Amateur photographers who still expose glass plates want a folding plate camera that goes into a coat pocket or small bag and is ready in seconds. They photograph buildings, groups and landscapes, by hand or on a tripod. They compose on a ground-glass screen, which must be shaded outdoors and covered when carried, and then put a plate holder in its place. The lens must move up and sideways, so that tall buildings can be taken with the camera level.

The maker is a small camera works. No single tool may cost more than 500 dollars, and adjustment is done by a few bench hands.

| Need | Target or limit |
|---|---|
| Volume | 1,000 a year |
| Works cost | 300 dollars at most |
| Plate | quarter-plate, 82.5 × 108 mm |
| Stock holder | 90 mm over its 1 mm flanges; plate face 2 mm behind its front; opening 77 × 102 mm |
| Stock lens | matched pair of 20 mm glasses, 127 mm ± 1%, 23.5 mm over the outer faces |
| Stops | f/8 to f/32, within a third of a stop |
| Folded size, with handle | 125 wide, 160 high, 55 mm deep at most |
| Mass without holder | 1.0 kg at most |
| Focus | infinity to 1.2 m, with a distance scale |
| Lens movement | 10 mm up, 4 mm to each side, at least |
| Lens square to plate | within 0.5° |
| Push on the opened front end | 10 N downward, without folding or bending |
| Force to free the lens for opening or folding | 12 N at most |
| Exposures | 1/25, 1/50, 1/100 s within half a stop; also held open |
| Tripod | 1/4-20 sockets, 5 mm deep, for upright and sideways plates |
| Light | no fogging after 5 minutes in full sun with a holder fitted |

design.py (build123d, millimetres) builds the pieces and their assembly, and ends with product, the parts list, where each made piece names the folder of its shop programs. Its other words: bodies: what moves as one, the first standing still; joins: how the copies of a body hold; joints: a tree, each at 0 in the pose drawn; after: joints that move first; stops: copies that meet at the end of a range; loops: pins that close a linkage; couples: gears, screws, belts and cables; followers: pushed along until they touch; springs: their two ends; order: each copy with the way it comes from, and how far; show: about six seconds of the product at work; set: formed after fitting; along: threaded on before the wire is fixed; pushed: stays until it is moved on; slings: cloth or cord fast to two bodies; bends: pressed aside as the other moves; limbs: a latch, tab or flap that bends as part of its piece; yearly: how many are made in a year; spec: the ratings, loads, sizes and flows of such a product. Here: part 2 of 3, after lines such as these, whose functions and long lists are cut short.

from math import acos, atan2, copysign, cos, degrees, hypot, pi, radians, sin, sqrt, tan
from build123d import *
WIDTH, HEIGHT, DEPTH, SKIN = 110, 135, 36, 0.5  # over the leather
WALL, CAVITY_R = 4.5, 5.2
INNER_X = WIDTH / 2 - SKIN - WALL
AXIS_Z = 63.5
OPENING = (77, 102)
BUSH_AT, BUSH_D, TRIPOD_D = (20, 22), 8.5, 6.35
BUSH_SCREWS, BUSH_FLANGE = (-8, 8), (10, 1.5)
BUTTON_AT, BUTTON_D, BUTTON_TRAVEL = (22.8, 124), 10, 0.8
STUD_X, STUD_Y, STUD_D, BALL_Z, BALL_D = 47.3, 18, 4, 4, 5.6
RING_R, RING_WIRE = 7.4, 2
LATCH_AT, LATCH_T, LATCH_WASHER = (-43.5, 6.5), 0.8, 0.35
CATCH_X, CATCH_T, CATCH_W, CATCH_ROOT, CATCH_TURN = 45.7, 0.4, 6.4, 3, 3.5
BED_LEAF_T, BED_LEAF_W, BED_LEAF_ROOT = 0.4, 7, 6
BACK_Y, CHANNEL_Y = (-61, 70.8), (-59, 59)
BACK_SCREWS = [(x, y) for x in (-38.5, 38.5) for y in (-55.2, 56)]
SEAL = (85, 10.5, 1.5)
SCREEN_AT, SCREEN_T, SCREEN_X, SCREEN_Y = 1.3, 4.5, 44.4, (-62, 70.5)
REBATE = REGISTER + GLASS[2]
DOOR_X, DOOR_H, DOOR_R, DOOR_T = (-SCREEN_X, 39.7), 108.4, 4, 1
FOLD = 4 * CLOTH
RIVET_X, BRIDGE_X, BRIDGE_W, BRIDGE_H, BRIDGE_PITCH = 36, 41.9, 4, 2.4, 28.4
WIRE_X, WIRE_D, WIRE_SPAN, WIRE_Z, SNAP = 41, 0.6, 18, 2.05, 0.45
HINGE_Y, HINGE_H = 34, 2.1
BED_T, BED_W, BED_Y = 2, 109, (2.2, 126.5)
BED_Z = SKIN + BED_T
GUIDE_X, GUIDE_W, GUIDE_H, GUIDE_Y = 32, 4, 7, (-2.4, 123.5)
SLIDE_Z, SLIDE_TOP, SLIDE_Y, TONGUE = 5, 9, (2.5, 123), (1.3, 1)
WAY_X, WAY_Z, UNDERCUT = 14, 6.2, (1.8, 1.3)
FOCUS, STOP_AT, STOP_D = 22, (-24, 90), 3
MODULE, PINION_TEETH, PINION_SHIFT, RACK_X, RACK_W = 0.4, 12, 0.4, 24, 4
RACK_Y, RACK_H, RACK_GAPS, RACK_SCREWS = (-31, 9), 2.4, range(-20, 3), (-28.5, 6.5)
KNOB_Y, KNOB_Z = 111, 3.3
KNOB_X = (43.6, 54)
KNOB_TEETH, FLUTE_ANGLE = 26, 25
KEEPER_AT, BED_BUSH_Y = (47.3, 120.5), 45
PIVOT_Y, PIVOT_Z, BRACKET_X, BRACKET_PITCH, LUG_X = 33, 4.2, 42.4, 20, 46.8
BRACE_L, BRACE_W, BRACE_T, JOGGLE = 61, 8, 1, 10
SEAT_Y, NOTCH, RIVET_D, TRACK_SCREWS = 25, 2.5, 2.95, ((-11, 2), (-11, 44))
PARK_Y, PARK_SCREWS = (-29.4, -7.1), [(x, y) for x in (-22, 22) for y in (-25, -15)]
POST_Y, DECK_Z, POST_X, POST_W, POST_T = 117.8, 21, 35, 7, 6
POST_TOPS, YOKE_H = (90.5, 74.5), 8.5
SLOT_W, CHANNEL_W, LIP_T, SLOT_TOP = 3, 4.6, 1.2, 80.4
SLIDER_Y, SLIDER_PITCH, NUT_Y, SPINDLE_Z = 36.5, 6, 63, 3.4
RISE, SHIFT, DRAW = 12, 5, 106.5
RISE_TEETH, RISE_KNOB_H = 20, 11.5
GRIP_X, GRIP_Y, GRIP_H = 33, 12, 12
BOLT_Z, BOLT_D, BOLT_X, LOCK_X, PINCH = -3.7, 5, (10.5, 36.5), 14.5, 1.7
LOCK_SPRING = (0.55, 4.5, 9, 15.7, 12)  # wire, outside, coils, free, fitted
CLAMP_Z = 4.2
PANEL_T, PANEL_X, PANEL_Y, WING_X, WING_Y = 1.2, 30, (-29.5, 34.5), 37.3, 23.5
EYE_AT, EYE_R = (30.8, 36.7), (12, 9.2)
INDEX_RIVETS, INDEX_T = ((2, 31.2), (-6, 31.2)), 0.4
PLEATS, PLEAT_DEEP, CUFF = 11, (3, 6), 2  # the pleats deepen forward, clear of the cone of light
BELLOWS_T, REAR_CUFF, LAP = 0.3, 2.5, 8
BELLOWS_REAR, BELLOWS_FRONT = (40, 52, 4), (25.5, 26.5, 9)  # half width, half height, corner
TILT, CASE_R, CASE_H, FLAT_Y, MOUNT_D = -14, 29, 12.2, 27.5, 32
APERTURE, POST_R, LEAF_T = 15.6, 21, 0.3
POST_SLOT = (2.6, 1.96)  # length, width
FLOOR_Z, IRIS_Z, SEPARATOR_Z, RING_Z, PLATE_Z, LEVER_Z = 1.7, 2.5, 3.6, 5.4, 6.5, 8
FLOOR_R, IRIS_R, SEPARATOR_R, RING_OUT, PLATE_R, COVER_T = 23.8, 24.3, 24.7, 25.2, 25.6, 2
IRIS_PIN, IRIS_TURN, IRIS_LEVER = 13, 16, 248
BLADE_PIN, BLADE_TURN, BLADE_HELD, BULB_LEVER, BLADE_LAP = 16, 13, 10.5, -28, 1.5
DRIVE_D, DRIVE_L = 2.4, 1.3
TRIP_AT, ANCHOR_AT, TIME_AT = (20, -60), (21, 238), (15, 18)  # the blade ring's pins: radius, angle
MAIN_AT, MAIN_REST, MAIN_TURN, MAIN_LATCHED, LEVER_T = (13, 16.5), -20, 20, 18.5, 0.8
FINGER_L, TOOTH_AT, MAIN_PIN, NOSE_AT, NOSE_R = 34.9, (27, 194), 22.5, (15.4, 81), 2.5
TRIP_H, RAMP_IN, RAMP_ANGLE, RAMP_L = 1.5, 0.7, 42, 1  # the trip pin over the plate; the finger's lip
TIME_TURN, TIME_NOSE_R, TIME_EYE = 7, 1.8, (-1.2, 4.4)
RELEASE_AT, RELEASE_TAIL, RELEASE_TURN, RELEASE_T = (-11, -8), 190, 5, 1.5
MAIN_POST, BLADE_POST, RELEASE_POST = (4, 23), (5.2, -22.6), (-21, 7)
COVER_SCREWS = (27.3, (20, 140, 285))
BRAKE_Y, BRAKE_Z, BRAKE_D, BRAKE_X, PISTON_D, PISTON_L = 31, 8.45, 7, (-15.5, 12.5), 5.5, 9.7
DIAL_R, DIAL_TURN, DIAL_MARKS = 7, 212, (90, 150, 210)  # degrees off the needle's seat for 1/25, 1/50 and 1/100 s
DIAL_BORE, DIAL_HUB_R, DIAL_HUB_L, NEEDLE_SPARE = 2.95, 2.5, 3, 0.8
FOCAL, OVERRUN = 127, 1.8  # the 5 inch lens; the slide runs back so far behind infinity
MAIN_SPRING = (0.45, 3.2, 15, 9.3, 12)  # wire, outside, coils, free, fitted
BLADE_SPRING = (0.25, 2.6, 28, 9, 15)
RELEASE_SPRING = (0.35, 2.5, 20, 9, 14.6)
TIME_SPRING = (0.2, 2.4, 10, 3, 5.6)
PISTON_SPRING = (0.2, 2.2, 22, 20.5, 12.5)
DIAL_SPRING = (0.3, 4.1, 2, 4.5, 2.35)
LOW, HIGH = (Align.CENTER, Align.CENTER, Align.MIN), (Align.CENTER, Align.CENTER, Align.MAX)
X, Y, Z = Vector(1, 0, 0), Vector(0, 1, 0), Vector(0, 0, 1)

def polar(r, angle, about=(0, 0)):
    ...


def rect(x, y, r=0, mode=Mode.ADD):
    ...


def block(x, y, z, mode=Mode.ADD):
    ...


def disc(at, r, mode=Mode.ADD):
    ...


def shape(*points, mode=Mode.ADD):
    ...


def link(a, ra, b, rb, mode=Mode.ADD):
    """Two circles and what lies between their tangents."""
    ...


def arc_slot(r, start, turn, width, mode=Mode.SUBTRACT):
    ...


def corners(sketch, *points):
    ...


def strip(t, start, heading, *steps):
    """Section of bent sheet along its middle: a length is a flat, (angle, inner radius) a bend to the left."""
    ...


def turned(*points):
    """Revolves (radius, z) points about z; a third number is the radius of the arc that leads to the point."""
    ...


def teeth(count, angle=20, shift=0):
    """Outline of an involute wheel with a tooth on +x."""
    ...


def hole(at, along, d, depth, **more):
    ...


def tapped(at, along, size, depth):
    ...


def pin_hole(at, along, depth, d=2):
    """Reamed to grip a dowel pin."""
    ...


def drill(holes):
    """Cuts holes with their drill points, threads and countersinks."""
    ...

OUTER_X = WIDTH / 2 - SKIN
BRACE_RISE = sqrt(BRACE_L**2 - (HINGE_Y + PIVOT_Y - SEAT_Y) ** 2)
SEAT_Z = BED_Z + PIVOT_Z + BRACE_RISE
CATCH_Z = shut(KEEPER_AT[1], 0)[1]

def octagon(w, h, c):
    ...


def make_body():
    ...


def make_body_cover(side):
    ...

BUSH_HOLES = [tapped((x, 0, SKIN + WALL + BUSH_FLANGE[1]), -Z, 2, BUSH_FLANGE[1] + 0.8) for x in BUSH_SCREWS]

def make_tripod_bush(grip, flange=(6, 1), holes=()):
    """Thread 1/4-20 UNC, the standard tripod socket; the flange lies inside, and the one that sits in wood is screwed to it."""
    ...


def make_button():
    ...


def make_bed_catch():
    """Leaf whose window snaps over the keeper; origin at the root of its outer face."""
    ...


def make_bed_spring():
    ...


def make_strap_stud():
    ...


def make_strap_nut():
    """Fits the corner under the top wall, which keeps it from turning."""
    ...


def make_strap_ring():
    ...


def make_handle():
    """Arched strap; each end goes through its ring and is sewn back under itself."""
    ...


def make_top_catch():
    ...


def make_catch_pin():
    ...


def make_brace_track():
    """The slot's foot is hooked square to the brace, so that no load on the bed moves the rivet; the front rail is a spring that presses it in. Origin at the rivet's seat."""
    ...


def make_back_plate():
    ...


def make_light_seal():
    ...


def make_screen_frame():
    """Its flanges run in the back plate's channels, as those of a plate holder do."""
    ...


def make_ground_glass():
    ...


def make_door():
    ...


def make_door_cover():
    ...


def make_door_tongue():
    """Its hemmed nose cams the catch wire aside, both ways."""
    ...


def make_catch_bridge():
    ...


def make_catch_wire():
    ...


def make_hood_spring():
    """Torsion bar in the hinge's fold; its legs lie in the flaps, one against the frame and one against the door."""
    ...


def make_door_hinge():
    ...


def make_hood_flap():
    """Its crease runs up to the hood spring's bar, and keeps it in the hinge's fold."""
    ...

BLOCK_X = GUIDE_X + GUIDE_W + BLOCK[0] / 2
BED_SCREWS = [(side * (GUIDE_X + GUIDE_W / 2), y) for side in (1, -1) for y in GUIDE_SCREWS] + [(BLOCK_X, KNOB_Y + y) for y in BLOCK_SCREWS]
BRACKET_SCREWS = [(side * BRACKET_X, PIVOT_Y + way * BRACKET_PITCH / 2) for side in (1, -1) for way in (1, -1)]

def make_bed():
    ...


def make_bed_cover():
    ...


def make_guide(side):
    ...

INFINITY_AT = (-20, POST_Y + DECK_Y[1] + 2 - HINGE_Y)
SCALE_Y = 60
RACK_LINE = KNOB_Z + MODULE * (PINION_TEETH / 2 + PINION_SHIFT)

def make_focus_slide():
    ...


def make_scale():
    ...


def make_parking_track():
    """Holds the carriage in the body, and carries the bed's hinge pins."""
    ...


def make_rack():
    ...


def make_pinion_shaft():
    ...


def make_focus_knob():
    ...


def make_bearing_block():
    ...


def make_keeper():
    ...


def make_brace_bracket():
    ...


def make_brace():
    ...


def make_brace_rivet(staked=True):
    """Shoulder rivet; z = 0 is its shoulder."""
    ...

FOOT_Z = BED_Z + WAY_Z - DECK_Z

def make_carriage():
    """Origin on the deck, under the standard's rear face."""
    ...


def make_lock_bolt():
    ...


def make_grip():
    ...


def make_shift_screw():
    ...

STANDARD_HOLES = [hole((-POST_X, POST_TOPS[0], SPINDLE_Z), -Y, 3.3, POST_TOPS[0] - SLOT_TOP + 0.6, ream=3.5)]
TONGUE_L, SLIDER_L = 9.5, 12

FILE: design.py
def make_standard():
    with BuildPart() as standard:
        outer, inner = POST_X + POST_W / 2, POST_X - POST_W / 2
        with BuildSketch() as outline:
            shape((-outer, 0), (outer, 0), (outer, POST_TOPS[1]), (inner, POST_TOPS[1]), (inner, YOKE_H), (-inner, YOKE_H), (-inner, POST_TOPS[0]), (-outer, POST_TOPS[0]))
            fillet(corners(outline, (-outer, 0), (outer, 0)), 7)
            fillet(corners(outline, (-inner, YOKE_H), (inner, YOKE_H)), 3.5)
            fillet(corners(outline, (inner, POST_TOPS[1]), (outer, POST_TOPS[1])), 3)
        extrude(amount=POST_T)
        rims = standard.edges().group_by(Axis.Z)
        fillet([e for e in rims[0] + rims[-1] if e.center().Y < POST_TOPS[0] - 0.1], 1)
        low, high = SLIDER_Y - (TONGUE_L - SLOT_W) / 2, SLIDER_Y + RISE + (TONGUE_L - SLOT_W) / 2
        with BuildSketch():
            link((POST_X, low), SLOT_W / 2, (POST_X, high), SLOT_W / 2)
            link((-POST_X, low), SLOT_W / 2, (-POST_X, SLOT_TOP - 2), SLOT_W / 2)
        extrude(amount=POST_T, mode=Mode.SUBTRACT)
        with BuildSketch(Plane.XY.offset(LIP_T)):  # channels for the sliders and the rise screw
            link((POST_X, low - 1), CHANNEL_W / 2, (POST_X, high + 1), CHANNEL_W / 2)
            link((-POST_X, low - 1), CHANNEL_W / 2, (-POST_X, SLOT_TOP - 5), CHANNEL_W / 2)
            rect((-POST_X - CHANNEL_W / 2, -POST_X + CHANNEL_W / 2), (SLOT_TOP - 8, SLOT_TOP), 0.8)
        extrude(amount=POST_T, mode=Mode.SUBTRACT)
        with BuildSketch(Plane.XY.offset(POST_T)):  # groove for the shift screw's point
            link((0.1 - SHIFT, CLAMP_Z), 1.3, (SHIFT - 0.1, CLAMP_Z), 1.3)
        extrude(amount=-1, mode=Mode.SUBTRACT)
        drill(STANDARD_HOLES)
    return standard.part


SLIDER_HOLES = [tapped((0, side * SLIDER_PITCH / 2, -0.1), Z, 1.6, 3.2) for side in (1, -1)]


def make_slider():
    with BuildPart() as slider:
        with BuildSketch(Plane.XY.offset(-0.1)):
            SlotOverall(TONGUE_L, SLOT_W - 0.1, rotation=90)
        extrude(amount=LIP_T + 0.15)
        with BuildSketch(Plane.XY.offset(LIP_T + 0.05)):
            SlotOverall(SLIDER_L, CHANNEL_W - 0.2, rotation=90)
        extrude(amount=POST_T - LIP_T - 0.15)
        drill(SLIDER_HOLES)
    return slider.part


NUT_HOLES = [tapped((0, 2.3, SPINDLE_Z), -Y, 3, 5.6)]


def make_rise_nut():
    with BuildPart() as nut:  # its peg lifts the panel
        turned((0, -PANEL_T - 0.1), (1.4, -PANEL_T - 0.1), (1.4, LIP_T + 0.05), (2.25, LIP_T + 0.05), (2.25, POST_T), (0, POST_T))
        drill(NUT_HOLES)
    return nut.part


SPINDLE_D, SPINDLE_TIP, KNOB_SEAT = 3.45, NUT_Y - 3 - POST_TOPS[0], RISE_KNOB_H - 1.2
COLLAR_Z, RISE_BORE = SLOT_TOP - POST_TOPS[0] - 0.25, 3.2
SPINDLE_HOLES = [tapped((0, 0, KNOB_SEAT), -Z, 2, 4.7)]


def make_rise_screw():
    with BuildPart() as screw:  # origin at the top of the post
        collar, r, knurl = COLLAR_Z, SPINDLE_D / 2, RISE_BORE / 2 + 0.025
        turned((0, SPINDLE_TIP), (1.1, SPINDLE_TIP), (1.5, SPINDLE_TIP + 0.4), (1.5, collar - 2.6), (1.15, collar - 2.6), (1.15, collar - 1.6), (2, collar - 1.6),
               (2, collar), (r, collar), (r, -0.4), (knurl, 0.05), (knurl, KNOB_SEAT), (0, KNOB_SEAT))
        drill(SPINDLE_HOLES)
    return screw.part


def make_rise_knob():
    with BuildPart() as knob:
        with BuildSketch(Plane.XY.offset(3.5)):
            add(teeth(RISE_TEETH, FLUTE_ANGLE))
        extrude(amount=RISE_KNOB_H - 3.5)
        turned((0, 0), (3.3, 0), (3.3, 0.8), (2.6, 1.6), (2.6, 2.8), (3.3, 3.5), (0, 3.5))
        Cylinder(RISE_BORE / 2, 2 * RISE_KNOB_H, mode=Mode.SUBTRACT)
        with Locations((0, 0, KNOB_SEAT)):
            Cylinder(2.3, 2, align=LOW, mode=Mode.SUBTRACT)
    return knob.part


LENS_UP = AXIS_Z - DECK_Z
PANEL_SCREWS = [(side * POST_X, SLIDER_Y - LENS_UP + way * SLIDER_PITCH / 2) for side in (1, -1) for way in (1, -1)]


def make_lens_panel():
    with BuildPart() as panel:
        with BuildSketch() as outline:
            rect((-PANEL_X, PANEL_X), (0, PANEL_Y[1]))
            rect((-WING_X, WING_X), (PANEL_Y[0], WING_Y), 1.5)
            disc(EYE_AT, EYE_R[0])
            fillet(corners(outline, (-PANEL_X, PANEL_Y[1])), 4)
            fillet(corners(outline, (EYE_AT[0] - EYE_R[0], PANEL_Y[1])), 7)
            disc(EYE_AT, EYE_R[1], Mode.SUBTRACT)
            Circle(MOUNT_D / 2 + 0.1, mode=Mode.SUBTRACT)
            disc((-POST_X, NUT_Y - LENS_UP), 1.45, Mode.SUBTRACT)
            with Locations(PANEL_SCREWS):
                Circle(0.9, mode=Mode.SUBTRACT)
            with Locations(INDEX_RIVETS):
                Circle(0.8, mode=Mode.SUBTRACT)
        extrude(amount=-PANEL_T)
    return panel.part


DIAL_AT = polar(BRAKE_Y, 90 + TILT)


def make_speed_index():
    """Spring pointer that rubs on the speed dial's rim and keeps its setting."""
    top, foot, tip = DIAL_AT[1] + DIAL_R - 0.1, INDEX_RIVETS[0][1], CASE_H + COVER_T + 1.3
    with BuildPart() as index:
        with BuildSketch(Plane.YZ):
            bend = 0.8 + INDEX_T / 2
            slope = (top + INDEX_T / 2 - foot - 2.6 - bend) * sqrt(2)
            add(strip(INDEX_T, (foot, INDEX_T / 2), 0, 2.6, (45, 0.8), slope, (45, 0.8), 10))
        extrude(amount=-4.5)
        with BuildSketch():
            link(INDEX_RIVETS[0], 2.3, INDEX_RIVETS[1], 2.3)
            with Locations(INDEX_RIVETS):
                Circle(0.8, mode=Mode.SUBTRACT)
        extrude(amount=INDEX_T)
        with BuildSketch(Plane.XZ.offset(-top)):
            shape((-4.5, tip - 3), (0, tip - 3), (DIAL_AT[0] + 1.5, tip - 1.4), (DIAL_AT[0] + 1.5, tip), (-4.5, tip))
        extrude(amount=-INDEX_T)
    return index.part


BELLOWS_L = POST_Y - 0.1 - PANEL_T
PLY = 1.5 * BELLOWS_T  # the leather, measured across its slanted flanks


def bellows_former(inset, beyond=0):
    """The pleated, tapered shape; its axis is z, from the body's rear face."""
    folds = 2 * PLEATS
    rows = [(-beyond, BELLOWS_REAR)]
    for k in range(folds + 1):
        w, h, c = (a + (b - a) * k / folds for a, b in zip(BELLOWS_REAR, BELLOWS_FRONT))
        deep = min(PLEAT_DEEP[0] + k // 2, PLEAT_DEEP[1]) * (k % 2)
        rows.append((REAR_CUFF + (BELLOWS_L - REAR_CUFF - CUFF) * k / folds, (w - deep, h - deep, c - deep * (2 - sqrt(2)))))
    with BuildPart() as former:
        for z, (w, h, c) in rows + [(BELLOWS_L + beyond, BELLOWS_FRONT)]:
            with BuildSketch(Plane.XY.offset(z)):
                octagon(w - inset, h - inset, c - inset * (2 - sqrt(2)))
        loft(ruled=True)
    return former.part


def make_bellows_half():
    """One edge is joggled and runs on under the other half, so that both seams are lapped."""
    with BuildPart() as lap:
        add(bellows_former(PLY))
        add(bellows_former(2 * PLY, 1), mode=Mode.SUBTRACT)
        block((-LAP, PLY), (0, HEIGHT), (0, BELLOWS_L), Mode.INTERSECT)
    with BuildPart() as half:  # one skin, without liner and ribs
        add(bellows_former(0))
        add(bellows_former(PLY, 1), mode=Mode.SUBTRACT)
        split(bisect_by=Plane.YZ)
        add(lap.part)
    return half.part


def make_bellows_frame():
    with BuildPart() as frame:
        with BuildSketch():
            w, h, c = BELLOWS_FRONT
            octagon(w - PLY, h - PLY, c - PLY * (2 - sqrt(2)))
            for side in (1, -1):  # room for the laps
                rect((-side, side * (LAP + 0.5)), (side * (2 * PLY - h), -side * h), mode=Mode.SUBTRACT)
            Circle(MOUNT_D / 2 + 0.1, mode=Mode.SUBTRACT)
        extrude(amount=-CUFF)
    return frame.part


# ---------------------------------------------------------------- shutter

RETAINER_T = 2.5
RETAINER_HOLES = [hole((side * 18.2, 0, -RETAINER_T), Z, 1.5, 1.2) for side in (1, -1)]


def make_retaining_ring():
    with BuildPart() as ring:  # M32 x 0.5
        turned((MOUNT_D / 2, 0), (20, 0), (20, -RETAINER_T), (MOUNT_D / 2, -RETAINER_T))
        drill(RETAINER_HOLES)
    return ring.part


POSTS = [(0, POST_R), (0, -POST_R)]
CASE_HOLES = [
    *[pin_hole((*p, FLOOR_Z), -Z, FLOOR_Z + 1) for p in POSTS],
    *[tapped((*polar(COVER_SCREWS[0], a), CASE_H), -Z, 1.6, 2.8) for a in COVER_SCREWS[1]],
]
STEM, FELT_W, CELL_D, PIN_ROOM = 1.5, 13, 22, 0.8
SPIGOT = PANEL_T + CUFF + RETAINER_T


def sweep_of(pivot, first, last):
    """The room that a lever's stem sweeps; its sides stop the lever."""
    shape(polar(STEM, first - 90, pivot), polar(45, first, polar(STEM, first - 90, pivot)), polar(45, last, polar(STEM, last + 90, pivot)), polar(STEM, last + 90, pivot))


def make_shutter_case():
    with BuildPart() as case:
        r = MOUNT_D / 2
        turned((9, FLOOR_Z), (9, 0), (CELL_D / 2, 0), (CELL_D / 2, -SPIGOT), (r - 0.4, -SPIGOT), (r, 0.4 - SPIGOT), (r, -1), (r - 0.4, -1), (r - 0.4, 0), (CASE_R, 0), (CASE_R, CASE_H),
               (PLATE_R, CASE_H), (PLATE_R, PLATE_Z), (RING_OUT, PLATE_Z), (RING_OUT, RING_Z), (SEPARATOR_R, RING_Z), (SEPARATOR_R, SEPARATOR_Z),
               (IRIS_R, SEPARATOR_Z), (IRIS_R, IRIS_Z), (FLOOR_R, IRIS_Z), (FLOOR_R, FLOOR_Z))
        with BuildSketch(Plane.XY.offset(FLOOR_Z)):  # the iris pins reach through their leaves into these grooves
            for post in (90, 270):
                arc_slot(IRIS_PIN, post, IRIS_TURN, 3.2, Mode.ADD)
        extrude(amount=-PIN_ROOM, mode=Mode.SUBTRACT)
        block((-12, 12), (FLAT_Y, CASE_R), (0, CASE_H), Mode.SUBTRACT)
        with BuildSketch(Plane.XY.offset(LEVER_Z)):
            sweep_of(MAIN_AT, NOSE_AT[1] + MAIN_REST, NOSE_AT[1] + MAIN_REST + MAIN_TURN)
            sweep_of(RELEASE_AT, RELEASE_TAIL, RELEASE_TAIL + RELEASE_TURN)
        extrude(amount=CASE_H, mode=Mode.SUBTRACT)
        with BuildSketch(Plane.XY.offset(RING_Z)):
            sweep_of((0, 0), BULB_LEVER - BLADE_TURN, BULB_LEVER)
        extrude(amount=CASE_H, mode=Mode.SUBTRACT)
        with BuildSketch(Plane.XY.offset(IRIS_Z).rotated((0, 0, IRIS_LEVER - IRIS_TURN / 2))):
            rect((0, 40), (-FELT_W / 2, FELT_W / 2))
        extrude(amount=CASE_H, mode=Mode.SUBTRACT)
        drill(CASE_HOLES)
    return case.part


def swing(pin, turn):
    """How far a leaf swings on its post when the ring's pin is turned off their common radius."""
    return degrees(atan2(pin * sin(radians(turn)), POST_R - pin * cos(radians(turn))))


def leaf_holes(way, near, far):
    Circle(1.05, mode=Mode.SUBTRACT)
    link(polar(near - 0.2, way), DRIVE_D / 2 + 0.05, polar(far + 0.2, way), DRIVE_D / 2 + 0.05, Mode.SUBTRACT)


def reach(pin, turn):
    return hypot(pin * sin(radians(turn)), POST_R - pin * cos(radians(turn)))

def make_iris_leaf():
    """Two notched leaves close the stop from f/8 to f/32; each one's horn always lies over or under the other. Origin at the post."""
    closed = swing(IRIS_PIN, IRIS_TURN)
    with BuildPart() as leaf:
        with BuildSketch():
            link((0, 0), 2.6, polar(POST_R, 90 - closed), 10.6)
            link((0, POST_R), 10.6, polar(POST_R, 90 - closed), 10.6)
            link((0, POST_R), APERTURE / 2, polar(POST_R, 90 - closed), 1.8, Mode.SUBTRACT)
            rect((-12, -3.5), (0, POST_R + 12), mode=Mode.SUBTRACT)
            leaf_holes(90 - closed, POST_R - IRIS_PIN, reach(IRIS_PIN, IRIS_TURN))
        extrude(amount=LEAF_T)
    return leaf.part


def make_shutter_blade():
    """Wide open, each blade's horn still lies over or under the other's heel, so that their edges never meet."""
    with BuildPart() as blade:  # aluminium weighs what steel of 0.1 would
        with BuildSketch():
            link((0, 0), 2.6, (0, POST_R), 11)
            rect((BLADE_LAP, 12), (9, POST_R + 12), mode=Mode.SUBTRACT)
            shape((0, 0), (2, -1), (15.5, 3.5), (15.5, 6), (BLADE_LAP, 12))
            arc_slot(POST_R + 9.75, 90, -22, 2.5, Mode.ADD)
            leaf_holes(90, POST_R - BLADE_PIN, reach(BLADE_PIN, BLADE_TURN))
        extrude(amount=LEAF_T)
    return blade.part


def pin_holes(points, t):
    return [pin_hole((*p, t), -Z, t + 1) for p in points]


IRIS_PINS = [polar(IRIS_PIN, a + IRIS_TURN) for a in (90, -90)]
BLADE_PINS = [polar(BLADE_PIN, a) for a in (90, -90)]

TRIP_PIN, ANCHOR_PIN, TIME_PIN = (polar(*at) for at in (TRIP_AT, ANCHOR_AT, TIME_AT))
IRIS_HOLES, SEPARATOR_HOLES, RING_HOLES = (pin_holes(points, 1) for points in (IRIS_PINS, POSTS[:1], [*BLADE_PINS, TRIP_PIN, ANCHOR_PIN, TIME_PIN]))
RING_WINDOWS = ((-10, 115), (133, 85), (256, 26))  # start, sweep


def driving_ring(r, lever, slots, at, width):
    with BuildSketch() as outline:
        Circle(r - 0.1)
        link(polar(r - 2, lever), STEM, polar(CASE_R + 3, lever), STEM)
        disc(polar(CASE_R + 3.5, lever), 2.4)
        Circle(APERTURE / 2 + 0.4, mode=Mode.SUBTRACT)
        for start, turn in slots:
            arc_slot(at, start, turn, width)
    extrude(outline.sketch, 1)


def make_iris_ring():
    with BuildPart() as ring:
        driving_ring(IRIS_R, IRIS_LEVER, [(post + 0.4, IRIS_TURN - 0.8) for post in (90, 270)], POST_R, 2.3)
        drill(IRIS_HOLES)
    return ring.part


def post_slot():
    """Its flanks grip the lower post, which is free along the line of the two posts."""
    with Locations(POSTS[1]):
        SlotOverall(*POST_SLOT, rotation=90, mode=Mode.SUBTRACT)


def make_separator():
    """Keeps the iris ring down and the light off it, and is the floor that the blades run on."""
    with BuildPart() as plate:
        with BuildSketch():
            Circle(SEPARATOR_R - 0.1)
            Circle(APERTURE / 2 + 0.4, mode=Mode.SUBTRACT)
            for post in (90, 270):
                arc_slot(BLADE_PIN, post, -BLADE_TURN, 3)
            post_slot()
        extrude(amount=1)
        drill(SEPARATOR_HOLES)
    return plate.part


def make_blade_ring():
    with BuildPart() as ring:
        driving_ring(RING_OUT, BULB_LEVER, RING_WINDOWS, 20.8, 5.4)
        drill(RING_HOLES)
    return ring.part


def make_drive_pin():
    """Pressed in to its shoulder; it reaches right through the lower leaf or blade."""
    with BuildPart() as pin:
        turned((0, 0.9), (0.85, 0.9), (1, 0.75), (1, 0), (DRIVE_D / 2, 0), (DRIVE_D / 2, -DRIVE_L), (0, -DRIVE_L))
    return pin.part


def make_trip_pin():
    """Stands higher than the finger can lift as the main spring tilts its lever on the stud."""
    top = LEVER_Z + TRIP_H - RING_Z - 1
    with BuildPart() as pin:
        turned((0, -0.9), (1, -0.9), (1, 0), (1.2, 0), (1.2, 1.2), (1, 1.2), (1, top - 0.1), (0.9, top), (0, top))
    return pin.part


def make_anchor_pin():
    """Stands on its shoulder in the blade ring; the spring's loop lies in the groove."""
    with BuildPart() as pin:
        turned((0, -0.9), (1, -0.9), (1, 0), (1.2, 0), (1.2, 2), (1, 2), (1, 3.8), (0.75, 3.8), (0.75, 4.4), (1, 4.4), (1, 5.6), (0, 5.6))
    return pin.part


PLATE_HOLES = pin_holes([POSTS[0], MAIN_AT, RELEASE_AT, MAIN_POST, BLADE_POST, RELEASE_POST], LEVER_Z - PLATE_Z)


def make_mechanism_plate():
    with BuildPart() as plate:
        with BuildSketch():
            Circle(PLATE_R - 0.1)
            Circle(10, mode=Mode.SUBTRACT)
            for r, at in (TRIP_AT, ANCHOR_AT, TIME_AT):
                arc_slot(r, at % 360, -BLADE_TURN, 2.9)
            post_slot()
        extrude(amount=LEVER_Z - PLATE_Z)
        drill(PLATE_HOLES)
    return plate.part


def make_lever_stud():
    head = 2 * LEVER_T + 0.15
    with BuildPart() as stud:
        turned((0, -1.4), (0.8, -1.4), (1, -1.2), (1, 0), (1.35, 0), (1.35, head), (2.1, head), (2.1, head + 0.6), (0, head + 0.6))
    return stud.part


def make_spring_post():
    """Ends just under the cover, which keeps the springs' loops on."""
    top = CASE_H - LEVER_Z - 0.1
    with BuildPart() as post:
        turned((0, -1.4), (0.8, -1.4), (1, -1.2), (1, 0), (1.4, 0), (1.4, 0.5), (1, 0.5), (1, top), (0, top))
    return post.part


MAIN_HOLES = pin_holes([polar(MAIN_PIN, TOOTH_AT[1])], LEVER_T)
SEAR = polar(TOOTH_AT[0], TOOTH_AT[1] - 2)  # the tooth's corner


def make_main_lever():
    """Setting arm, latch tooth and trip finger; the finger's lip rides over the trip pin as the shutter is set, and drops behind it before the tooth is latched."""
    with BuildPart() as lever:
        with BuildSketch():
            Circle(3.2)
            link((0, 0), STEM, polar(*NOSE_AT), STEM)
            link(polar(*NOSE_AT), NOSE_R, polar(NOSE_AT[0] + 5, NOSE_AT[1] - 8), NOSE_R)
            link((0, 0), 1.5, polar(MAIN_PIN, TOOTH_AT[1]), 1.2)
            disc(polar(MAIN_PIN, TOOTH_AT[1]), 2.1)
            shape(SEAR, polar(4, MAIN_TURN - MAIN_LATCHED, SEAR), polar(MAIN_PIN, TOOTH_AT[1] + 3), polar(TOOTH_AT[0] - 0.7, TOOTH_AT[1] + 1.5))
            bends = ((0, 0), 1.8), ((10, -10.8), 1.4), ((10.6, -19), 1.4), ((1.9, 5.5 - FINGER_L), 1.3)
            for (a, ra), (b, rb) in zip(bends, bends[1:]):
                link(a, ra, b, rb)
            rect((0.6, 1.9), (-FINGER_L, 5.5 - FINGER_L))
            Circle(1.4, mode=Mode.SUBTRACT)
        extrude(amount=LEVER_T)
        with BuildSketch(Plane.XZ.offset(FINGER_L - RAMP_IN)):
            add(strip(LEVER_T, (1.6, LEVER_T / 2), 0, 0.8, (RAMP_ANGLE, 4 * LEVER_T), RAMP_L))
        extrude(amount=-2.6)
        drill(MAIN_HOLES)
    return lever.part


PISTON_X = polar(NOSE_AT[0], NOSE_AT[1] + MAIN_REST, MAIN_AT)[0] - NOSE_R


def make_time_lever():
    """While the piston is in, the prop drops behind the blade ring's pin and holds the blades open; the piston, running out, lifts it off."""
    x, y = Vector(polar(TIME_AT[0], TIME_AT[1] - BLADE_HELD)).sub(MAIN_AT).to_tuple()[:2]
    prop, nose = 1 - hypot(x, y), (PISTON_X + TIME_NOSE_R - MAIN_AT[0], BRAKE_Y - 0.5 - MAIN_AT[1])
    with BuildPart() as lever:
        with BuildSketch():
            Circle(3.2)
            link((0, 0), 1.3, nose, 1.2)
            disc(nose, TIME_NOSE_R)
            link((0, 0), 2.4, TIME_EYE, 1.3)
            with Locations(Rot(0, 0, degrees(atan2(y, x)) + 90 - TIME_TURN)):
                shape((0.4, 0), (-0.4, prop + 2), (0.4, prop), (-1, prop), (-1, prop - 1.9), (-2.2, prop - 1.9), (-2.2, 0))
            Circle(1.4, mode=Mode.SUBTRACT)
            disc(TIME_EYE, 0.6, Mode.SUBTRACT)
        extrude(amount=LEVER_T)
    return lever.part


RELEASE_PIN = polar(9, RELEASE_TAIL)
RELEASE_HOLES = pin_holes([RELEASE_PIN], RELEASE_T)


def make_release_lever():
    """The hook's face is undercut by 7 degrees, so that the tooth draws it in."""
    x, y = Vector(SEAR).rotate(Axis.Z, MAIN_REST + MAIN_LATCHED).add(MAIN_AT).sub(RELEASE_AT).to_tuple()[:2]
    with BuildPart() as lever:
        with BuildSketch():
            Circle(3)
            link((0, 0), STEM, polar(22, RELEASE_TAIL), STEM)
            disc(polar(22.5, RELEASE_TAIL), 2.4)
            disc(RELEASE_PIN, 2.3)
            link((0, 0), 1.6, (x - 1.7, y + 1), 1.2)
            shape((x - 2, y), (x + 1.1, y), (x + 1.1, y + 0.4), (x - 0.9, y + 3), (x - 2.8, y + 1.4))
            Circle(1.4, mode=Mode.SUBTRACT)
        extrude(amount=RELEASE_T)
        drill(RELEASE_HOLES)
    return lever.part


FELT = (2, FELT_W, CASE_H - IRIS_Z)


def make_iris_felt():
    with BuildPart() as felt:  # fills the notch to its floor; the iris lever runs under it and is braked
        Box(*FELT, align=HIGH)
    return felt.part


COVER_HOLES = [hole((0, 0, COVER_T), -Z, CELL_D - 0.5, COVER_T + 2, ream=CELL_D)]
STOP_TICKS = [IRIS_LEVER - turn for turn in (0, 8.4, 11.9, 14.3, IRIS_TURN)]  # f/8 to f/32


def make_shutter_cover():
    with BuildPart() as cover:
        with BuildSketch():
            Circle(CASE_R + 0.5)
            rect((-15, 15), (CASE_R - 0.2, CASE_R + 1), mode=Mode.SUBTRACT)
            with Locations([polar(COVER_SCREWS[0], a) for a in COVER_SCREWS[1]]):
                Circle(0.9, mode=Mode.SUBTRACT)
        extrude(amount=COVER_T)
        with BuildSketch(Plane.XY.offset(COVER_T)):
            for a in STOP_TICKS:
                with Locations(polar(CASE_R - 2, a)):
                    Rectangle(3, 0.2, rotation=a)
        extrude(amount=-0.3, mode=Mode.SUBTRACT)
        drill(COVER_HOLES)
    return cover.part


LENS_D, LENS_SEAT, CELL_H, CELL_END, CELL_BORE, CELL_MOUTH = 20, -3.2, 4, -3.8, 18.6, 23.6


def make_lens_cell():
    """Holds its lens close to the stop, behind a flared mouth that lets the corners' light pass."""
    with BuildPart() as cell:
        r, seat = CELL_D / 2 + 0.03, LENS_D / 2 + 0.05
        turned((CELL_BORE / 2, CELL_END), (r - 0.3, CELL_END), (r, CELL_END + 0.3), (r, 0), (12.5, 0), (12.5, CELL_H - 0.3), (12.2, CELL_H),
               (CELL_MOUTH / 2, CELL_H), (seat, 0.5), (seat, LENS_SEAT), (CELL_BORE / 2, LENS_SEAT))
    return cell.part


def make_lens():
    """One of the two cemented menisci of a rapid rectilinear lens, hollow toward the stop."""
    with BuildPart() as lens:
        turned((0, 1.5), (LENS_D / 2, 0, 34.5), (LENS_D / 2, 3.13), (0, 4.98, -28))
    return lens.part


BORE_END, SEAT_D = 3, 0.8
BRAKE_HOLES = [tapped((0, BRAKE_D / 2, 0), -Y, 3, 3.2), hole((0, BRAKE_D / 2, 0), -Y, SEAT_D, BRAKE_D + 1)]


def make_brake_cylinder():
    """Air brake: the piston runs out as fast as it can draw air past the speed dial's needle."""
    with BuildPart() as cylinder:
        r, (cap, mouth) = BRAKE_D / 2, BRAKE_X
        turned((0, cap), (r + 0.1, cap), (r + 0.4, cap + 0.3), (r + 0.4, cap + 2), (r - 0.7, cap + 2), (r - 0.7, cap + 3), (r, cap + 3), (r, mouth),
               (PISTON_D / 2, mouth), (PISTON_D / 2, BORE_END + 0.5), (PISTON_D / 2 - 0.1, BORE_END + 0.5), (PISTON_D / 2 - 0.1, BORE_END), (0.6, BORE_END), (0.6, 0), (0, -0.36))
        drill(BRAKE_HOLES)
    return cylinder.part


PISTON_R, PISTON_BORE, PISTON_FLOOR = PISTON_D / 2 - 0.01, 2.4, BORE_END + PISTON_SPRING[4] - PISTON_X


def make_piston(r=PISTON_R):
    with BuildPart() as piston:
        turned((0, 0), (r - 1, 0), (r, -1), (r, 0.5 - PISTON_L), (r - 0.5, -PISTON_L), (PISTON_BORE / 2, -PISTON_L), (PISTON_BORE / 2, PISTON_FLOOR), (0, PISTON_FLOOR))
    return piston.part


DIAL_Z, DIAL_THREAD, DIAL_T, DIAL_STOP = CASE_H + COVER_T + 0.1 - BRAKE_Z, 1, 1.3, polar(5, -16)
DIAL_HOLES = [tapped((*DIAL_STOP, DIAL_Z + DIAL_T), -Z, 1.6, DIAL_T + 0.7), *[hole((*polar(DIAL_R - 1.2, 90 - TILT - a), DIAL_Z + DIAL_T), -Z, 1, 0.1) for a in DIAL_MARKS]]
NEEDLE_TOP, NEEDLE_KNURL = DIAL_Z + DIAL_HUB_L, DIAL_BORE + 0.05


def make_speed_needle():
    """Unscrewing lifts its slender point, which has length to spare for a wider seat."""
    with BuildPart() as needle:
        seat, r, knurl = BRAKE_D / 2 - BRAKE_HOLES[0]["depth"] - 0.3 * (BRAKE_HOLES[0]["d"] - SEAT_D), SEAT_D / 2, NEEDLE_KNURL / 2
        turned((0, seat - NEEDLE_SPARE), (r - 0.04, seat - NEEDLE_SPARE), (r + 0.04, seat + NEEDLE_SPARE), (0.9, seat + 1.2), (0.9, DIAL_THREAD), (1.2, DIAL_THREAD), (1.5, DIAL_THREAD + 0.3),
               (1.5, DIAL_Z - 1), (1.15, DIAL_Z - 1), (1.15, DIAL_Z), (knurl, DIAL_Z), (knurl, NEEDLE_TOP - 0.2), (knurl - 0.2, NEEDLE_TOP), (0, NEEDLE_TOP))
    return needle.part


def make_speed_dial():
    """Pressed on after the needle has found its seat, which sets the marks; its screw meets the edge of the shutter's cover both ways."""
    with BuildPart() as dial:
        turned((DIAL_BORE / 2, DIAL_Z), (DIAL_R, DIAL_Z), (DIAL_R, DIAL_Z + DIAL_T), (DIAL_HUB_R, DIAL_Z + DIAL_T),
               (DIAL_HUB_R, NEEDLE_TOP - 0.3), (DIAL_HUB_R - 0.3, NEEDLE_TOP), (DIAL_BORE / 2, NEEDLE_TOP))
        drill(DIAL_HOLES)
    return dial.part


# ---------------------------------------------------------------- springs and standard parts

def make_spring(wire, outer, coils, free, fitted):
    with BuildPart() as spring:
        turned((outer / 2 - wire, 0), (outer / 2, 0), (outer / 2, fitted), (outer / 2 - wire, fitted))
    return spring.part


def make_slotted_screw(d, length, head, high):
    with BuildPart() as screw:
        turned((0, -length), (0.38 * d, -length), (d / 2, 0.12 * d - length), (d / 2, 0), (head / 2, 0), (head / 2, high), (0, high))
        fillet(screw.edges().filter_by(GeomType.CIRCLE).group_by(Axis.Z)[-1], 0.45 * high)
        block((-head, head), (-d / 8, d / 8), (high / 2, high), Mode.SUBTRACT)
    return screw.part


def make_countersunk_screw(length):
    with BuildPart() as screw:
        turned((0, -length), (0.8, -length), (1, 0.2 - length), (1, -1.24), (2.24, 0), (0, 0))
        with BuildSketch():
            RegularPolygon(0.65, 6, major_radius=False)
        extrude(amount=-0.88, mode=Mode.SUBTRACT)
    return screw.part


def make_dowel(length, d=2):
    with BuildPart() as dowel:
        Cylinder(d / 2, length, align=LOW)
        chamfer(dowel.edges().filter_by(GeomType.CIRCLE), d / 10)
    return dowel.part


def make_rivet(grip):
    with BuildPart() as rivet:
        turned((0, 0.9), (1.3, 0, 1.39), (0.75, 0), (0.75, -grip), (1.3, -grip), (0, -grip - 0.9, 1.39))
    return rivet.part


def make_washer(bore, outer, t, gap=0):
    with BuildPart() as washer:
        turned((bore / 2, 0), (outer / 2, 0), (outer / 2, t), (bore / 2, t))
        if gap:
            block((0, outer), (-gap / 2, gap / 2), (0, t), Mode.SUBTRACT)
    return washer.part


# ---------------------------------------------------------------- places

def place(at, z, x=None):
    return Plane(at, x_dir=x, z_dir=z).location


def spot(frame, *at):
    return list((frame * Pos(*at)).position)


BACK = place((0, 0, AXIS_Z), -Y, X)
SCREEN = BACK * Pos(0, 0, SCREEN_AT)
DOOR = SCREEN * Pos(0, 0, SCREEN_T + FOLD)
DOOR_HINGE = SCREEN * Pos(FOLD / 2 - SCREEN_X, 0, SCREEN_T + FOLD / 2)
BED = Pos(0, HINGE_Y, BED_Z)
BED_LEAF = Pos(BACK_SCREWS[1][0], WALL, AXIS_Z + BACK_SCREWS[1][1])
DECK = Pos(0, POST_Y, DECK_Z)
STANDARD = place((0, POST_Y, DECK_Z), Y, -X)
SPINDLE = STANDARD * place((-POST_X, POST_TOPS[0], SPINDLE_Z), Y, X)
PANEL = STANDARD * Pos(0, LENS_UP, -0.1)
SHUTTER = PANEL * Rot(0, 0, TILT)
BRAKE = SHUTTER * place((0, BRAKE_Y, BRAKE_Z), X, Y)
BRACE_WAY = Vector(0, SEAT_Y - HINGE_Y - PIVOT_Y, BRACE_RISE).normalized()
BRACES = [BED * place((side * (LUG_X + 0.1), PIVOT_Y, PIVOT_Z), side * X, BRACE_WAY) for side in (1, -1)]
TRACKS = [place((side * INNER_X - (side > 0) * BRACE_T, SEAT_Y, SEAT_Z), X, Y) for side in (1, -1)]
RINGS = [Rot(0, 0, a) * Pos(STUD_X - RING_R + 0.2, 0, 0) for a in (0, 180)]
TOP = Pos(0, STUD_Y, HEIGHT + BALL_Z)
HALVES = [Rot(0, 0, a) * Pos(0, -POST_R) for a in (0, 180)]
MAIN = Pos(*MAIN_AT, LEVER_Z + 0.05) * Rot(0, 0, MAIN_REST)
MAIN_PIN_AT = polar(MAIN_PIN, TOOTH_AT[1] + MAIN_REST, MAIN_AT)
RELEASE_PIN_AT = polar(9, RELEASE_TAIL, RELEASE_AT)
DIAL = SHUTTER * Pos(0, BRAKE_Y, BRAKE_Z)
CELLS = [SHUTTER * Pos(0, 0, CASE_H + COVER_T), SHUTTER * place((0, 0, -SPIGOT), -Z)]


def hooked(a, b):
    """Where a spring lies whose first loop is round the pin at a and whose second is at b."""
    way = (Vector(b) - Vector(a)).normalized()
    return SHUTTER * place(Vector(a) + way, way)


HOOKED = {  # sizes, place, the bodies at its ends
    "Main spring": (MAIN_SPRING, hooked((*MAIN_POST, 10.55), (*MAIN_PIN_AT, 10.55)), "panel", "main lever"),
    "Blade spring": (BLADE_SPRING, hooked((*BLADE_POST, 10.5), (*ANCHOR_PIN, 10.5)), "panel", "blade ring"),
    "Release spring": (RELEASE_SPRING, hooked((*RELEASE_POST, 10.85), (*RELEASE_PIN_AT, 10.85)), "panel", "release"),
    "Time spring": (TIME_SPRING, hooked((*MAIN_POST, 9.9), (MAIN_AT[0] + TIME_EYE[0], MAIN_AT[1] + TIME_EYE[1], 9.9)), "panel", "time lever"),
}

if __name__ == "__main__":
    small_screw, pan_screw = make_slotted_screw(1.6, 3.5, 2.5, 0.9), make_slotted_screw(2, 4, 4, 1.3)
    assembly = Compound(children=[
        Pos() * make_body(),  # Body-1
        Pos() * make_body_cover(1),  # Right cover-1
        Pos() * make_body_cover(-1),  # Left cover-1
        place((WIDTH / 2, *BUSH_AT), -X, Z) * make_tripod_bush(SKIN + WALL, BUSH_FLANGE, BUSH_HOLES),  # Side bush-1
        *[place((OUTER_X, BUSH_AT[0], BUSH_AT[1] + z), X) * make_countersunk_screw(6) for z in BUSH_SCREWS],  # Bush screw
        place((OUTER_X, *BUTTON_AT), X) * make_button(),  # Button-1
        place((INNER_X - 0.15, *BUTTON_AT), -X, Z) * make_washer(1.9, 4.5, 0.5, 1.6),  # Button clip-1
        Pos(CATCH_X + CATCH_T, WALL, CATCH_Z) * make_bed_catch(),  # Bed catch-1
        BED_LEAF * make_bed_spring(),  # Bed spring-1
        *[Pos(side * STUD_X, STUD_Y, HEIGHT) * make_strap_stud() for side in (1, -1)],  # Strap stud

        *[Pos(side * STUD_X, STUD_Y, HEIGHT - SKIN - WALL) * Rot(0, 0, 90 - 90 * side) * make_strap_nut() for side in (1, -1)],  # Strap nut
        *[TOP * at * make_strap_ring() for at in RINGS],  # Strap ring
        TOP * make_handle(),  # Handle-1
        Pos(*LATCH_AT, HEIGHT) * make_top_catch(),  # Top catch-1
        Pos(*LATCH_AT, HEIGHT) * make_catch_pin(),  # Catch pin-1
        place((*LATCH_AT, HEIGHT - SKIN - WALL), -Z) * make_washer(2.2, 3.9, LATCH_WASHER),  # Catch washer-1
        place((*LATCH_AT, HEIGHT - SKIN - WALL - LATCH_WASHER), -Z, -X) * make_washer(1.5, 4, 0.4, 1.28),  # Catch clip-1
        *[at * make_brace_track() for at in TRACKS],  # Brace track
        *[place((side * OUTER_X, SEAT_Y + y, SEAT_Z + z), side * X) * make_countersunk_screw(6) for side in (1, -1) for y, z in TRACK_SCREWS],  # Track screw
        BED * make_parking_track(),  # Parking track-1

        *[place((x, HINGE_Y + y, SKIN), -Z) * make_countersunk_screw(8) for x, y in PARK_SCREWS],  # Floor screw
        *[BED * place((side * (GUIDE_X + GUIDE_W), 0, HINGE_H), -side * X) * make_dowel(10) for side in (1, -1)],  # Hinge pin
        BACK * make_back_plate(),  # Back plate-1
        *[BACK * place((*p, -WALL), -Z) * make_washer(2.2, 5, 0.3) for p in BACK_SCREWS[::2]],  # Washer
        *[BACK * place((*p, -WALL - t), -Z) * make_slotted_screw(2, 6, 4, 1.3) for p, t in zip(BACK_SCREWS, (0.3, BED_LEAF_T, 0.3, CATCH_T))],  # Back screw
        BACK * Pos(0, BACK_Y[1] - 0.2 - SEAL[1] / 2) * make_light_seal(),  # Light seal-1
        SCREEN * make_screen_frame(),  # Screen frame-1
        SCREEN * Pos(0, 0, REBATE) * make_ground_glass(),  # Ground glass-1
        SCREEN * Pos(BRIDGE_X, 0, SCREEN_T) * make_catch_bridge(),  # Catch bridge-1
        SCREEN * Pos(WIRE_X, 0, SCREEN_T + WIRE_Z) * make_catch_wire(),  # Catch wire-1
        *[SCREEN * Pos(BRIDGE_X, side * BRIDGE_PITCH / 2, SCREEN_T + 0.5) * small_screw for side in (1, -1)],  # Bridge screw
        DOOR_HINGE * Rot(0, 0, -90) * make_door_hinge(),  # Door hinge-1
        *[DOOR_HINGE * Rot(a, 0, 0) * Pos(0, OPENING[1] / 2) * Rot(0, 0, -45) * make_hood_flap() for a in (0, 180)],  # Hood flap
        DOOR_HINGE * Rot(0, -90, 0) * make_hood_spring(),  # Hood spring-1
        DOOR * make_door(),  # Door-1
        DOOR * Pos(0, 0, DOOR_T) * make_door_cover(),  # Door cover-1
        DOOR * Pos(RIVET_X, 0) * make_door_tongue(),  # Door tongue-1
        DOOR * Pos(RIVET_X, 0, DOOR_T + SKIN) * make_rivet(2),  # Door rivet-1
        BED * make_bed(),  # Bed-1
        BED * Pos(0, 0, -BED_T) * make_bed_cover(),  # Bed cover-1
        BED * Pos(0, BED_BUSH_Y, -BED_Z) * make_tripod_bush(BED_Z),  # Bed bush-1
        BED * Pos(GUIDE_X + GUIDE_W / 2, 0) * make_guide(1),  # Right guide-1
        BED * Pos(-GUIDE_X - GUIDE_W / 2, 0) * make_guide(-1),  # Left guide-1
        BED * Pos(0.5 - GUIDE_X - GUIDE_W / 2 - 0.1, SCALE_Y + OVERRUN, GUIDE_H) * make_scale(),  # Scale-1
        BED * Pos(BLOCK_X, KNOB_Y) * make_bearing_block(),  # Bearing block-1
        *[BED * place((*p, -BED_T), -Z) * make_countersunk_screw(4) for p in BED_SCREWS],  # Bed screw
        BED * Pos(*STOP_AT, -BED_T) * make_dowel(8, STOP_D),  # Stop pin-1
        BED * Pos(*KEEPER_AT) * make_keeper(),  # Keeper-1
        *[BED * Pos(side * BRACKET_X, PIVOT_Y) * Rot(0, 0, 90 - 90 * side) * make_brace_bracket() for side in (1, -1)],  # Brace bracket
        *[BED * Pos(*p, BRACE_T) * Rot(0, 0, 25) * make_slotted_screw(2.5, 3, 5, 1.5) for p in BRACKET_SCREWS],  # Bracket screw
        *[at * make_brace() for at in BRACES],  # Brace
        *[at * Pos(x, 0, z) * make_brace_rivet() for x, z in ((0, -0.1), (BRACE_L, 2 * BRACE_T)) for at in BRACES],  # Brace rivet
        BED * make_focus_slide(),  # Focus slide-1
        BED * Pos(RACK_X, KNOB_Y, RACK_LINE) * make_rack(),  # Rack-1
        *[BED * place((RACK_X, KNOB_Y + y, RACK_LINE - MODULE), -Z) * small_screw for y in RACK_SCREWS],  # Rack screw
        BED * Pos(*INFINITY_AT, SLIDE_TOP) * pan_screw,  # Infinity stop-1
        BED * place((RACK_X, KNOB_Y, KNOB_Z), X, Z) * make_pinion_shaft(),  # Pinion shaft-1
        BED * place((KNOB_X[0], KNOB_Y, KNOB_Z), X, Z) * make_focus_knob(),  # Focus knob-1
        BED * place((KNOB_X[0] - 0.55, KNOB_Y, KNOB_Z), X) * make_washer(3.2, 7, 0.5),  # Friction washer-1
        DECK * make_carriage(),  # Carriage-1
        DECK * place((BOLT_X[0], GRIP_Y, BOLT_Z), X, Z) * make_lock_bolt(),  # Lock bolt-1
        DECK * place((BOLT_X[0], GRIP_Y, BOLT_Z), -X) * make_spring(*LOCK_SPRING),  # Lock spring-1
        DECK * Pos(LOCK_X, GRIP_Y, FOOT_Z + UNDERCUT[1] + 0.1) * make_dowel(8),  # Lock pin-1
        *[DECK * Pos(side * GRIP_X, GRIP_Y) * make_grip() for side in (1, -1)],  # Grip
        STANDARD * Pos(0, CLAMP_Z, POST_T - 1) * make_shift_screw(),  # Shift screw-1
        STANDARD * make_standard(),  # Standard-1
        SPINDLE * make_rise_screw(),  # Rise screw-1
        SPINDLE * Pos(0, 0, 0.05) * make_rise_knob(),  # Rise knob-1
        SPINDLE * Pos(0, 0, KNOB_SEAT + 0.05) * Rot(0, 0, 70) * pan_screw,  # Knob screw-1
        STANDARD * Pos(-POST_X, NUT_Y) * make_rise_nut(),  # Rise nut-1
        *[STANDARD * Pos(side * POST_X, SLIDER_Y) * make_slider() for side in (1, -1)],  # Slider
        PANEL * make_lens_panel(),  # Lens panel-1
        *[PANEL * place((*p, -PANEL_T), -Z) * small_screw for p in PANEL_SCREWS],  # Panel screw
        PANEL * make_speed_index(),  # Speed index-1
        *[PANEL * Pos(*p, INDEX_T) * make_rivet(PANEL_T + INDEX_T) for p in INDEX_RIVETS],  # Index rivet
        *[place((0, 0, AXIS_Z), Y, side * X) * make_bellows_half() for side in (1, -1)],  # Bellows half
        PANEL * Pos(0, 0, -PANEL_T) * make_bellows_frame(),  # Bellows frame-1
        PANEL * Pos(0, 0, -PANEL_T - CUFF) * make_retaining_ring(),  # Retaining ring-1
        SHUTTER * make_shutter_case(),  # Shutter case-1
        *[SHUTTER * Pos(*p) * make_dowel(8) for p in POSTS],  # Leaf post
        *[SHUTTER * at * Pos(0, 0, FLOOR_Z + 0.05 + 0.35 * k) * make_iris_leaf() for k, at in enumerate(HALVES)],  # Iris leaf
        SHUTTER * Pos(0, 0, IRIS_Z) * make_iris_ring(),  # Iris ring-1
        SHUTTER * Pos(0, 0, SEPARATOR_Z) * make_separator(),  # Separator-1
        *[SHUTTER * at * Pos(0, 0, SEPARATOR_Z + 1.05 + 0.35 * k) * make_shutter_blade() for k, at in enumerate(HALVES)],  # Shutter blade
        SHUTTER * Pos(0, 0, RING_Z) * make_blade_ring(),  # Blade ring-1
        *[SHUTTER * Pos(*p, z) * make_drive_pin() for pins, z in ((IRIS_PINS, IRIS_Z), (BLADE_PINS, RING_Z)) for p in pins],  # Drive pin
        SHUTTER * Pos(*TRIP_PIN, RING_Z + 1) * make_trip_pin(),  # Trip pin-1
        SHUTTER * Pos(*ANCHOR_PIN, RING_Z + 1) * make_anchor_pin(),  # Anchor pin-1
        SHUTTER * Pos(*TIME_PIN, RING_Z) * make_dowel(5),  # Time pin-1
        SHUTTER * Pos(0, 0, PLATE_Z) * make_mechanism_plate(),  # Mechanism plate-1
        SHUTTER * MAIN * make_main_lever(),  # Main lever-1
        SHUTTER * Pos(*MAIN_PIN_AT, LEVER_Z + 0.05) * make_dowel(4),  # Main pin-1
        SHUTTER * Pos(*MAIN_AT, LEVER_Z + LEVER_T + 0.1) * make_time_lever(),  # Time lever-1
        SHUTTER * Pos(*RELEASE_AT, LEVER_Z + 0.05) * make_release_lever(),  # Release lever-1
        SHUTTER * Pos(*RELEASE_PIN_AT, LEVER_Z + 0.05) * make_dowel(4),  # Release pin-1
        *[SHUTTER * Pos(*p, LEVER_Z) * make_lever_stud() for p in (MAIN_AT, RELEASE_AT)],  # Lever stud
        *[SHUTTER * Pos(*p, LEVER_Z) * make_spring_post() for p in (MAIN_POST, BLADE_POST, RELEASE_POST)],  # Spring post
        HOOKED["Main spring"][1] * make_spring(*MAIN_SPRING),  # Main spring-1
        HOOKED["Blade spring"][1] * make_spring(*BLADE_SPRING),  # Blade spring-1
        HOOKED["Release spring"][1] * make_spring(*RELEASE_SPRING),  # Release spring-1
        HOOKED["Time spring"][1] * make_spring(*TIME_SPRING),  # Time spring-1
        SHUTTER * Rot(0, 0, IRIS_LEVER - IRIS_TURN / 2) * Pos(CASE_R - 2.2, 0, CASE_H) * make_iris_felt(),  # Iris felt-1
        SHUTTER * Pos(0, 0, CASE_H) * make_shutter_cover(),  # Shutter cover-1
        *[SHUTTER * Pos(*polar(COVER_SCREWS[0], a), CASE_H + COVER_T) * small_screw for a in COVER_SCREWS[1]],  # Cover screw
        *[at * make_lens_cell() for at in CELLS],  # Lens cell
        *[at * Pos(0, 0, LENS_SEAT) * make_lens() for at in CELLS],  # Lens
        BRAKE * make_brake_cylinder(),  # Brake cylinder-1
        BRAKE * Pos(0, 0, PISTON_X) * make_piston(),  # Piston-1
        BRAKE * Pos(0, 0, BORE_END) * make_spring(*PISTON_SPRING),  # Piston spring-1
        DIAL * make_speed_needle(),  # Speed needle-1
        DIAL * make_speed_dial(),  # Speed dial-1
        DIAL * Pos(0, 0, BRAKE_D / 2) * make_spring(*DIAL_SPRING),  # Dial spring-1
        DIAL * Pos(*DIAL_STOP, DIAL_Z + DIAL_T) * small_screw,  # Dial screw-1
    ])

# ---------------------------------------------------------------- product

BRASS, SHEET_BRASS, STEEL, SPRING = "brass C360", "brass C260", "steel DC01", "spring steel"
BAR, SHEET = "aluminium 6061-T6", "aluminium 5052-H32"
NICKEL, BLACK, ANODISED, LEATHER, BLUED = "#b9b09c nickel", "black paint", "#1c1c1e anodised", "#222224 leather", "blackened steel"
MADE = [
    ("plywood", BLACK, "Body"),
    ("leather", LEATHER, "Right cover, Left cover, Bed cover, Door cover, Handle, Bellows half, Hood flap"),
    ("fabric", "black fabric", "Door hinge"),
    ("felt", "#8c1410 felt", "Light seal"),
    ("felt", "black felt", "Iris felt"),
    (BRASS, NICKEL, "Side bush, Bed bush, Strap stud, Catch pin, Right guide, Left guide, Focus knob, Rise knob, Keeper, Grip, Shift screw, Lock bolt, Brake cylinder, Speed needle, Speed dial, Lens cell"),
    (BRASS, BLACK, "Button, Shutter case, Retaining ring"),
    (BRASS, "brass", "Strap nut, Rack, Slider, Rise nut, Drive pin, Anchor pin, Lever stud, Spring post"),
    (SHEET_BRASS, NICKEL, "Top catch, Strap ring, Catch bridge, Scale, Brace rivet"),
    (SHEET_BRASS, "brass", "Mechanism plate"),
    (SHEET_BRASS, BLACK, "Separator"),
    ("phosphor bronze", NICKEL, "Speed index"),
    (STEEL, BLACK, "Back plate, Lens panel"),
    (STEEL, NICKEL, "Brace, Brace bracket, Door tongue"),
    (STEEL, BLUED, "Release lever, Time lever"),
    ("steel C45", BLUED, "Pinion shaft, Rise screw, Trip pin"),
    (BAR, "aluminium", "Piston"),
    ("stainless spring steel 301", "stainless steel", "Brace track, Catch wire, Hood spring"),
    (SPRING, BLUED, "Bed catch, Bed spring, Main lever, Iris leaf, Lock spring, Main spring, Blade spring, Release spring, Time spring, Piston spring, Dial spring"),
    (BAR, BLACK, "Screen frame, Bearing block, Standard, Bed, Door"),
    (BAR, ANODISED, "Focus slide, Parking track, Carriage"),
    (SHEET, ANODISED, "Bellows frame, Iris ring, Blade ring, Shutter blade, Shutter cover"),
]
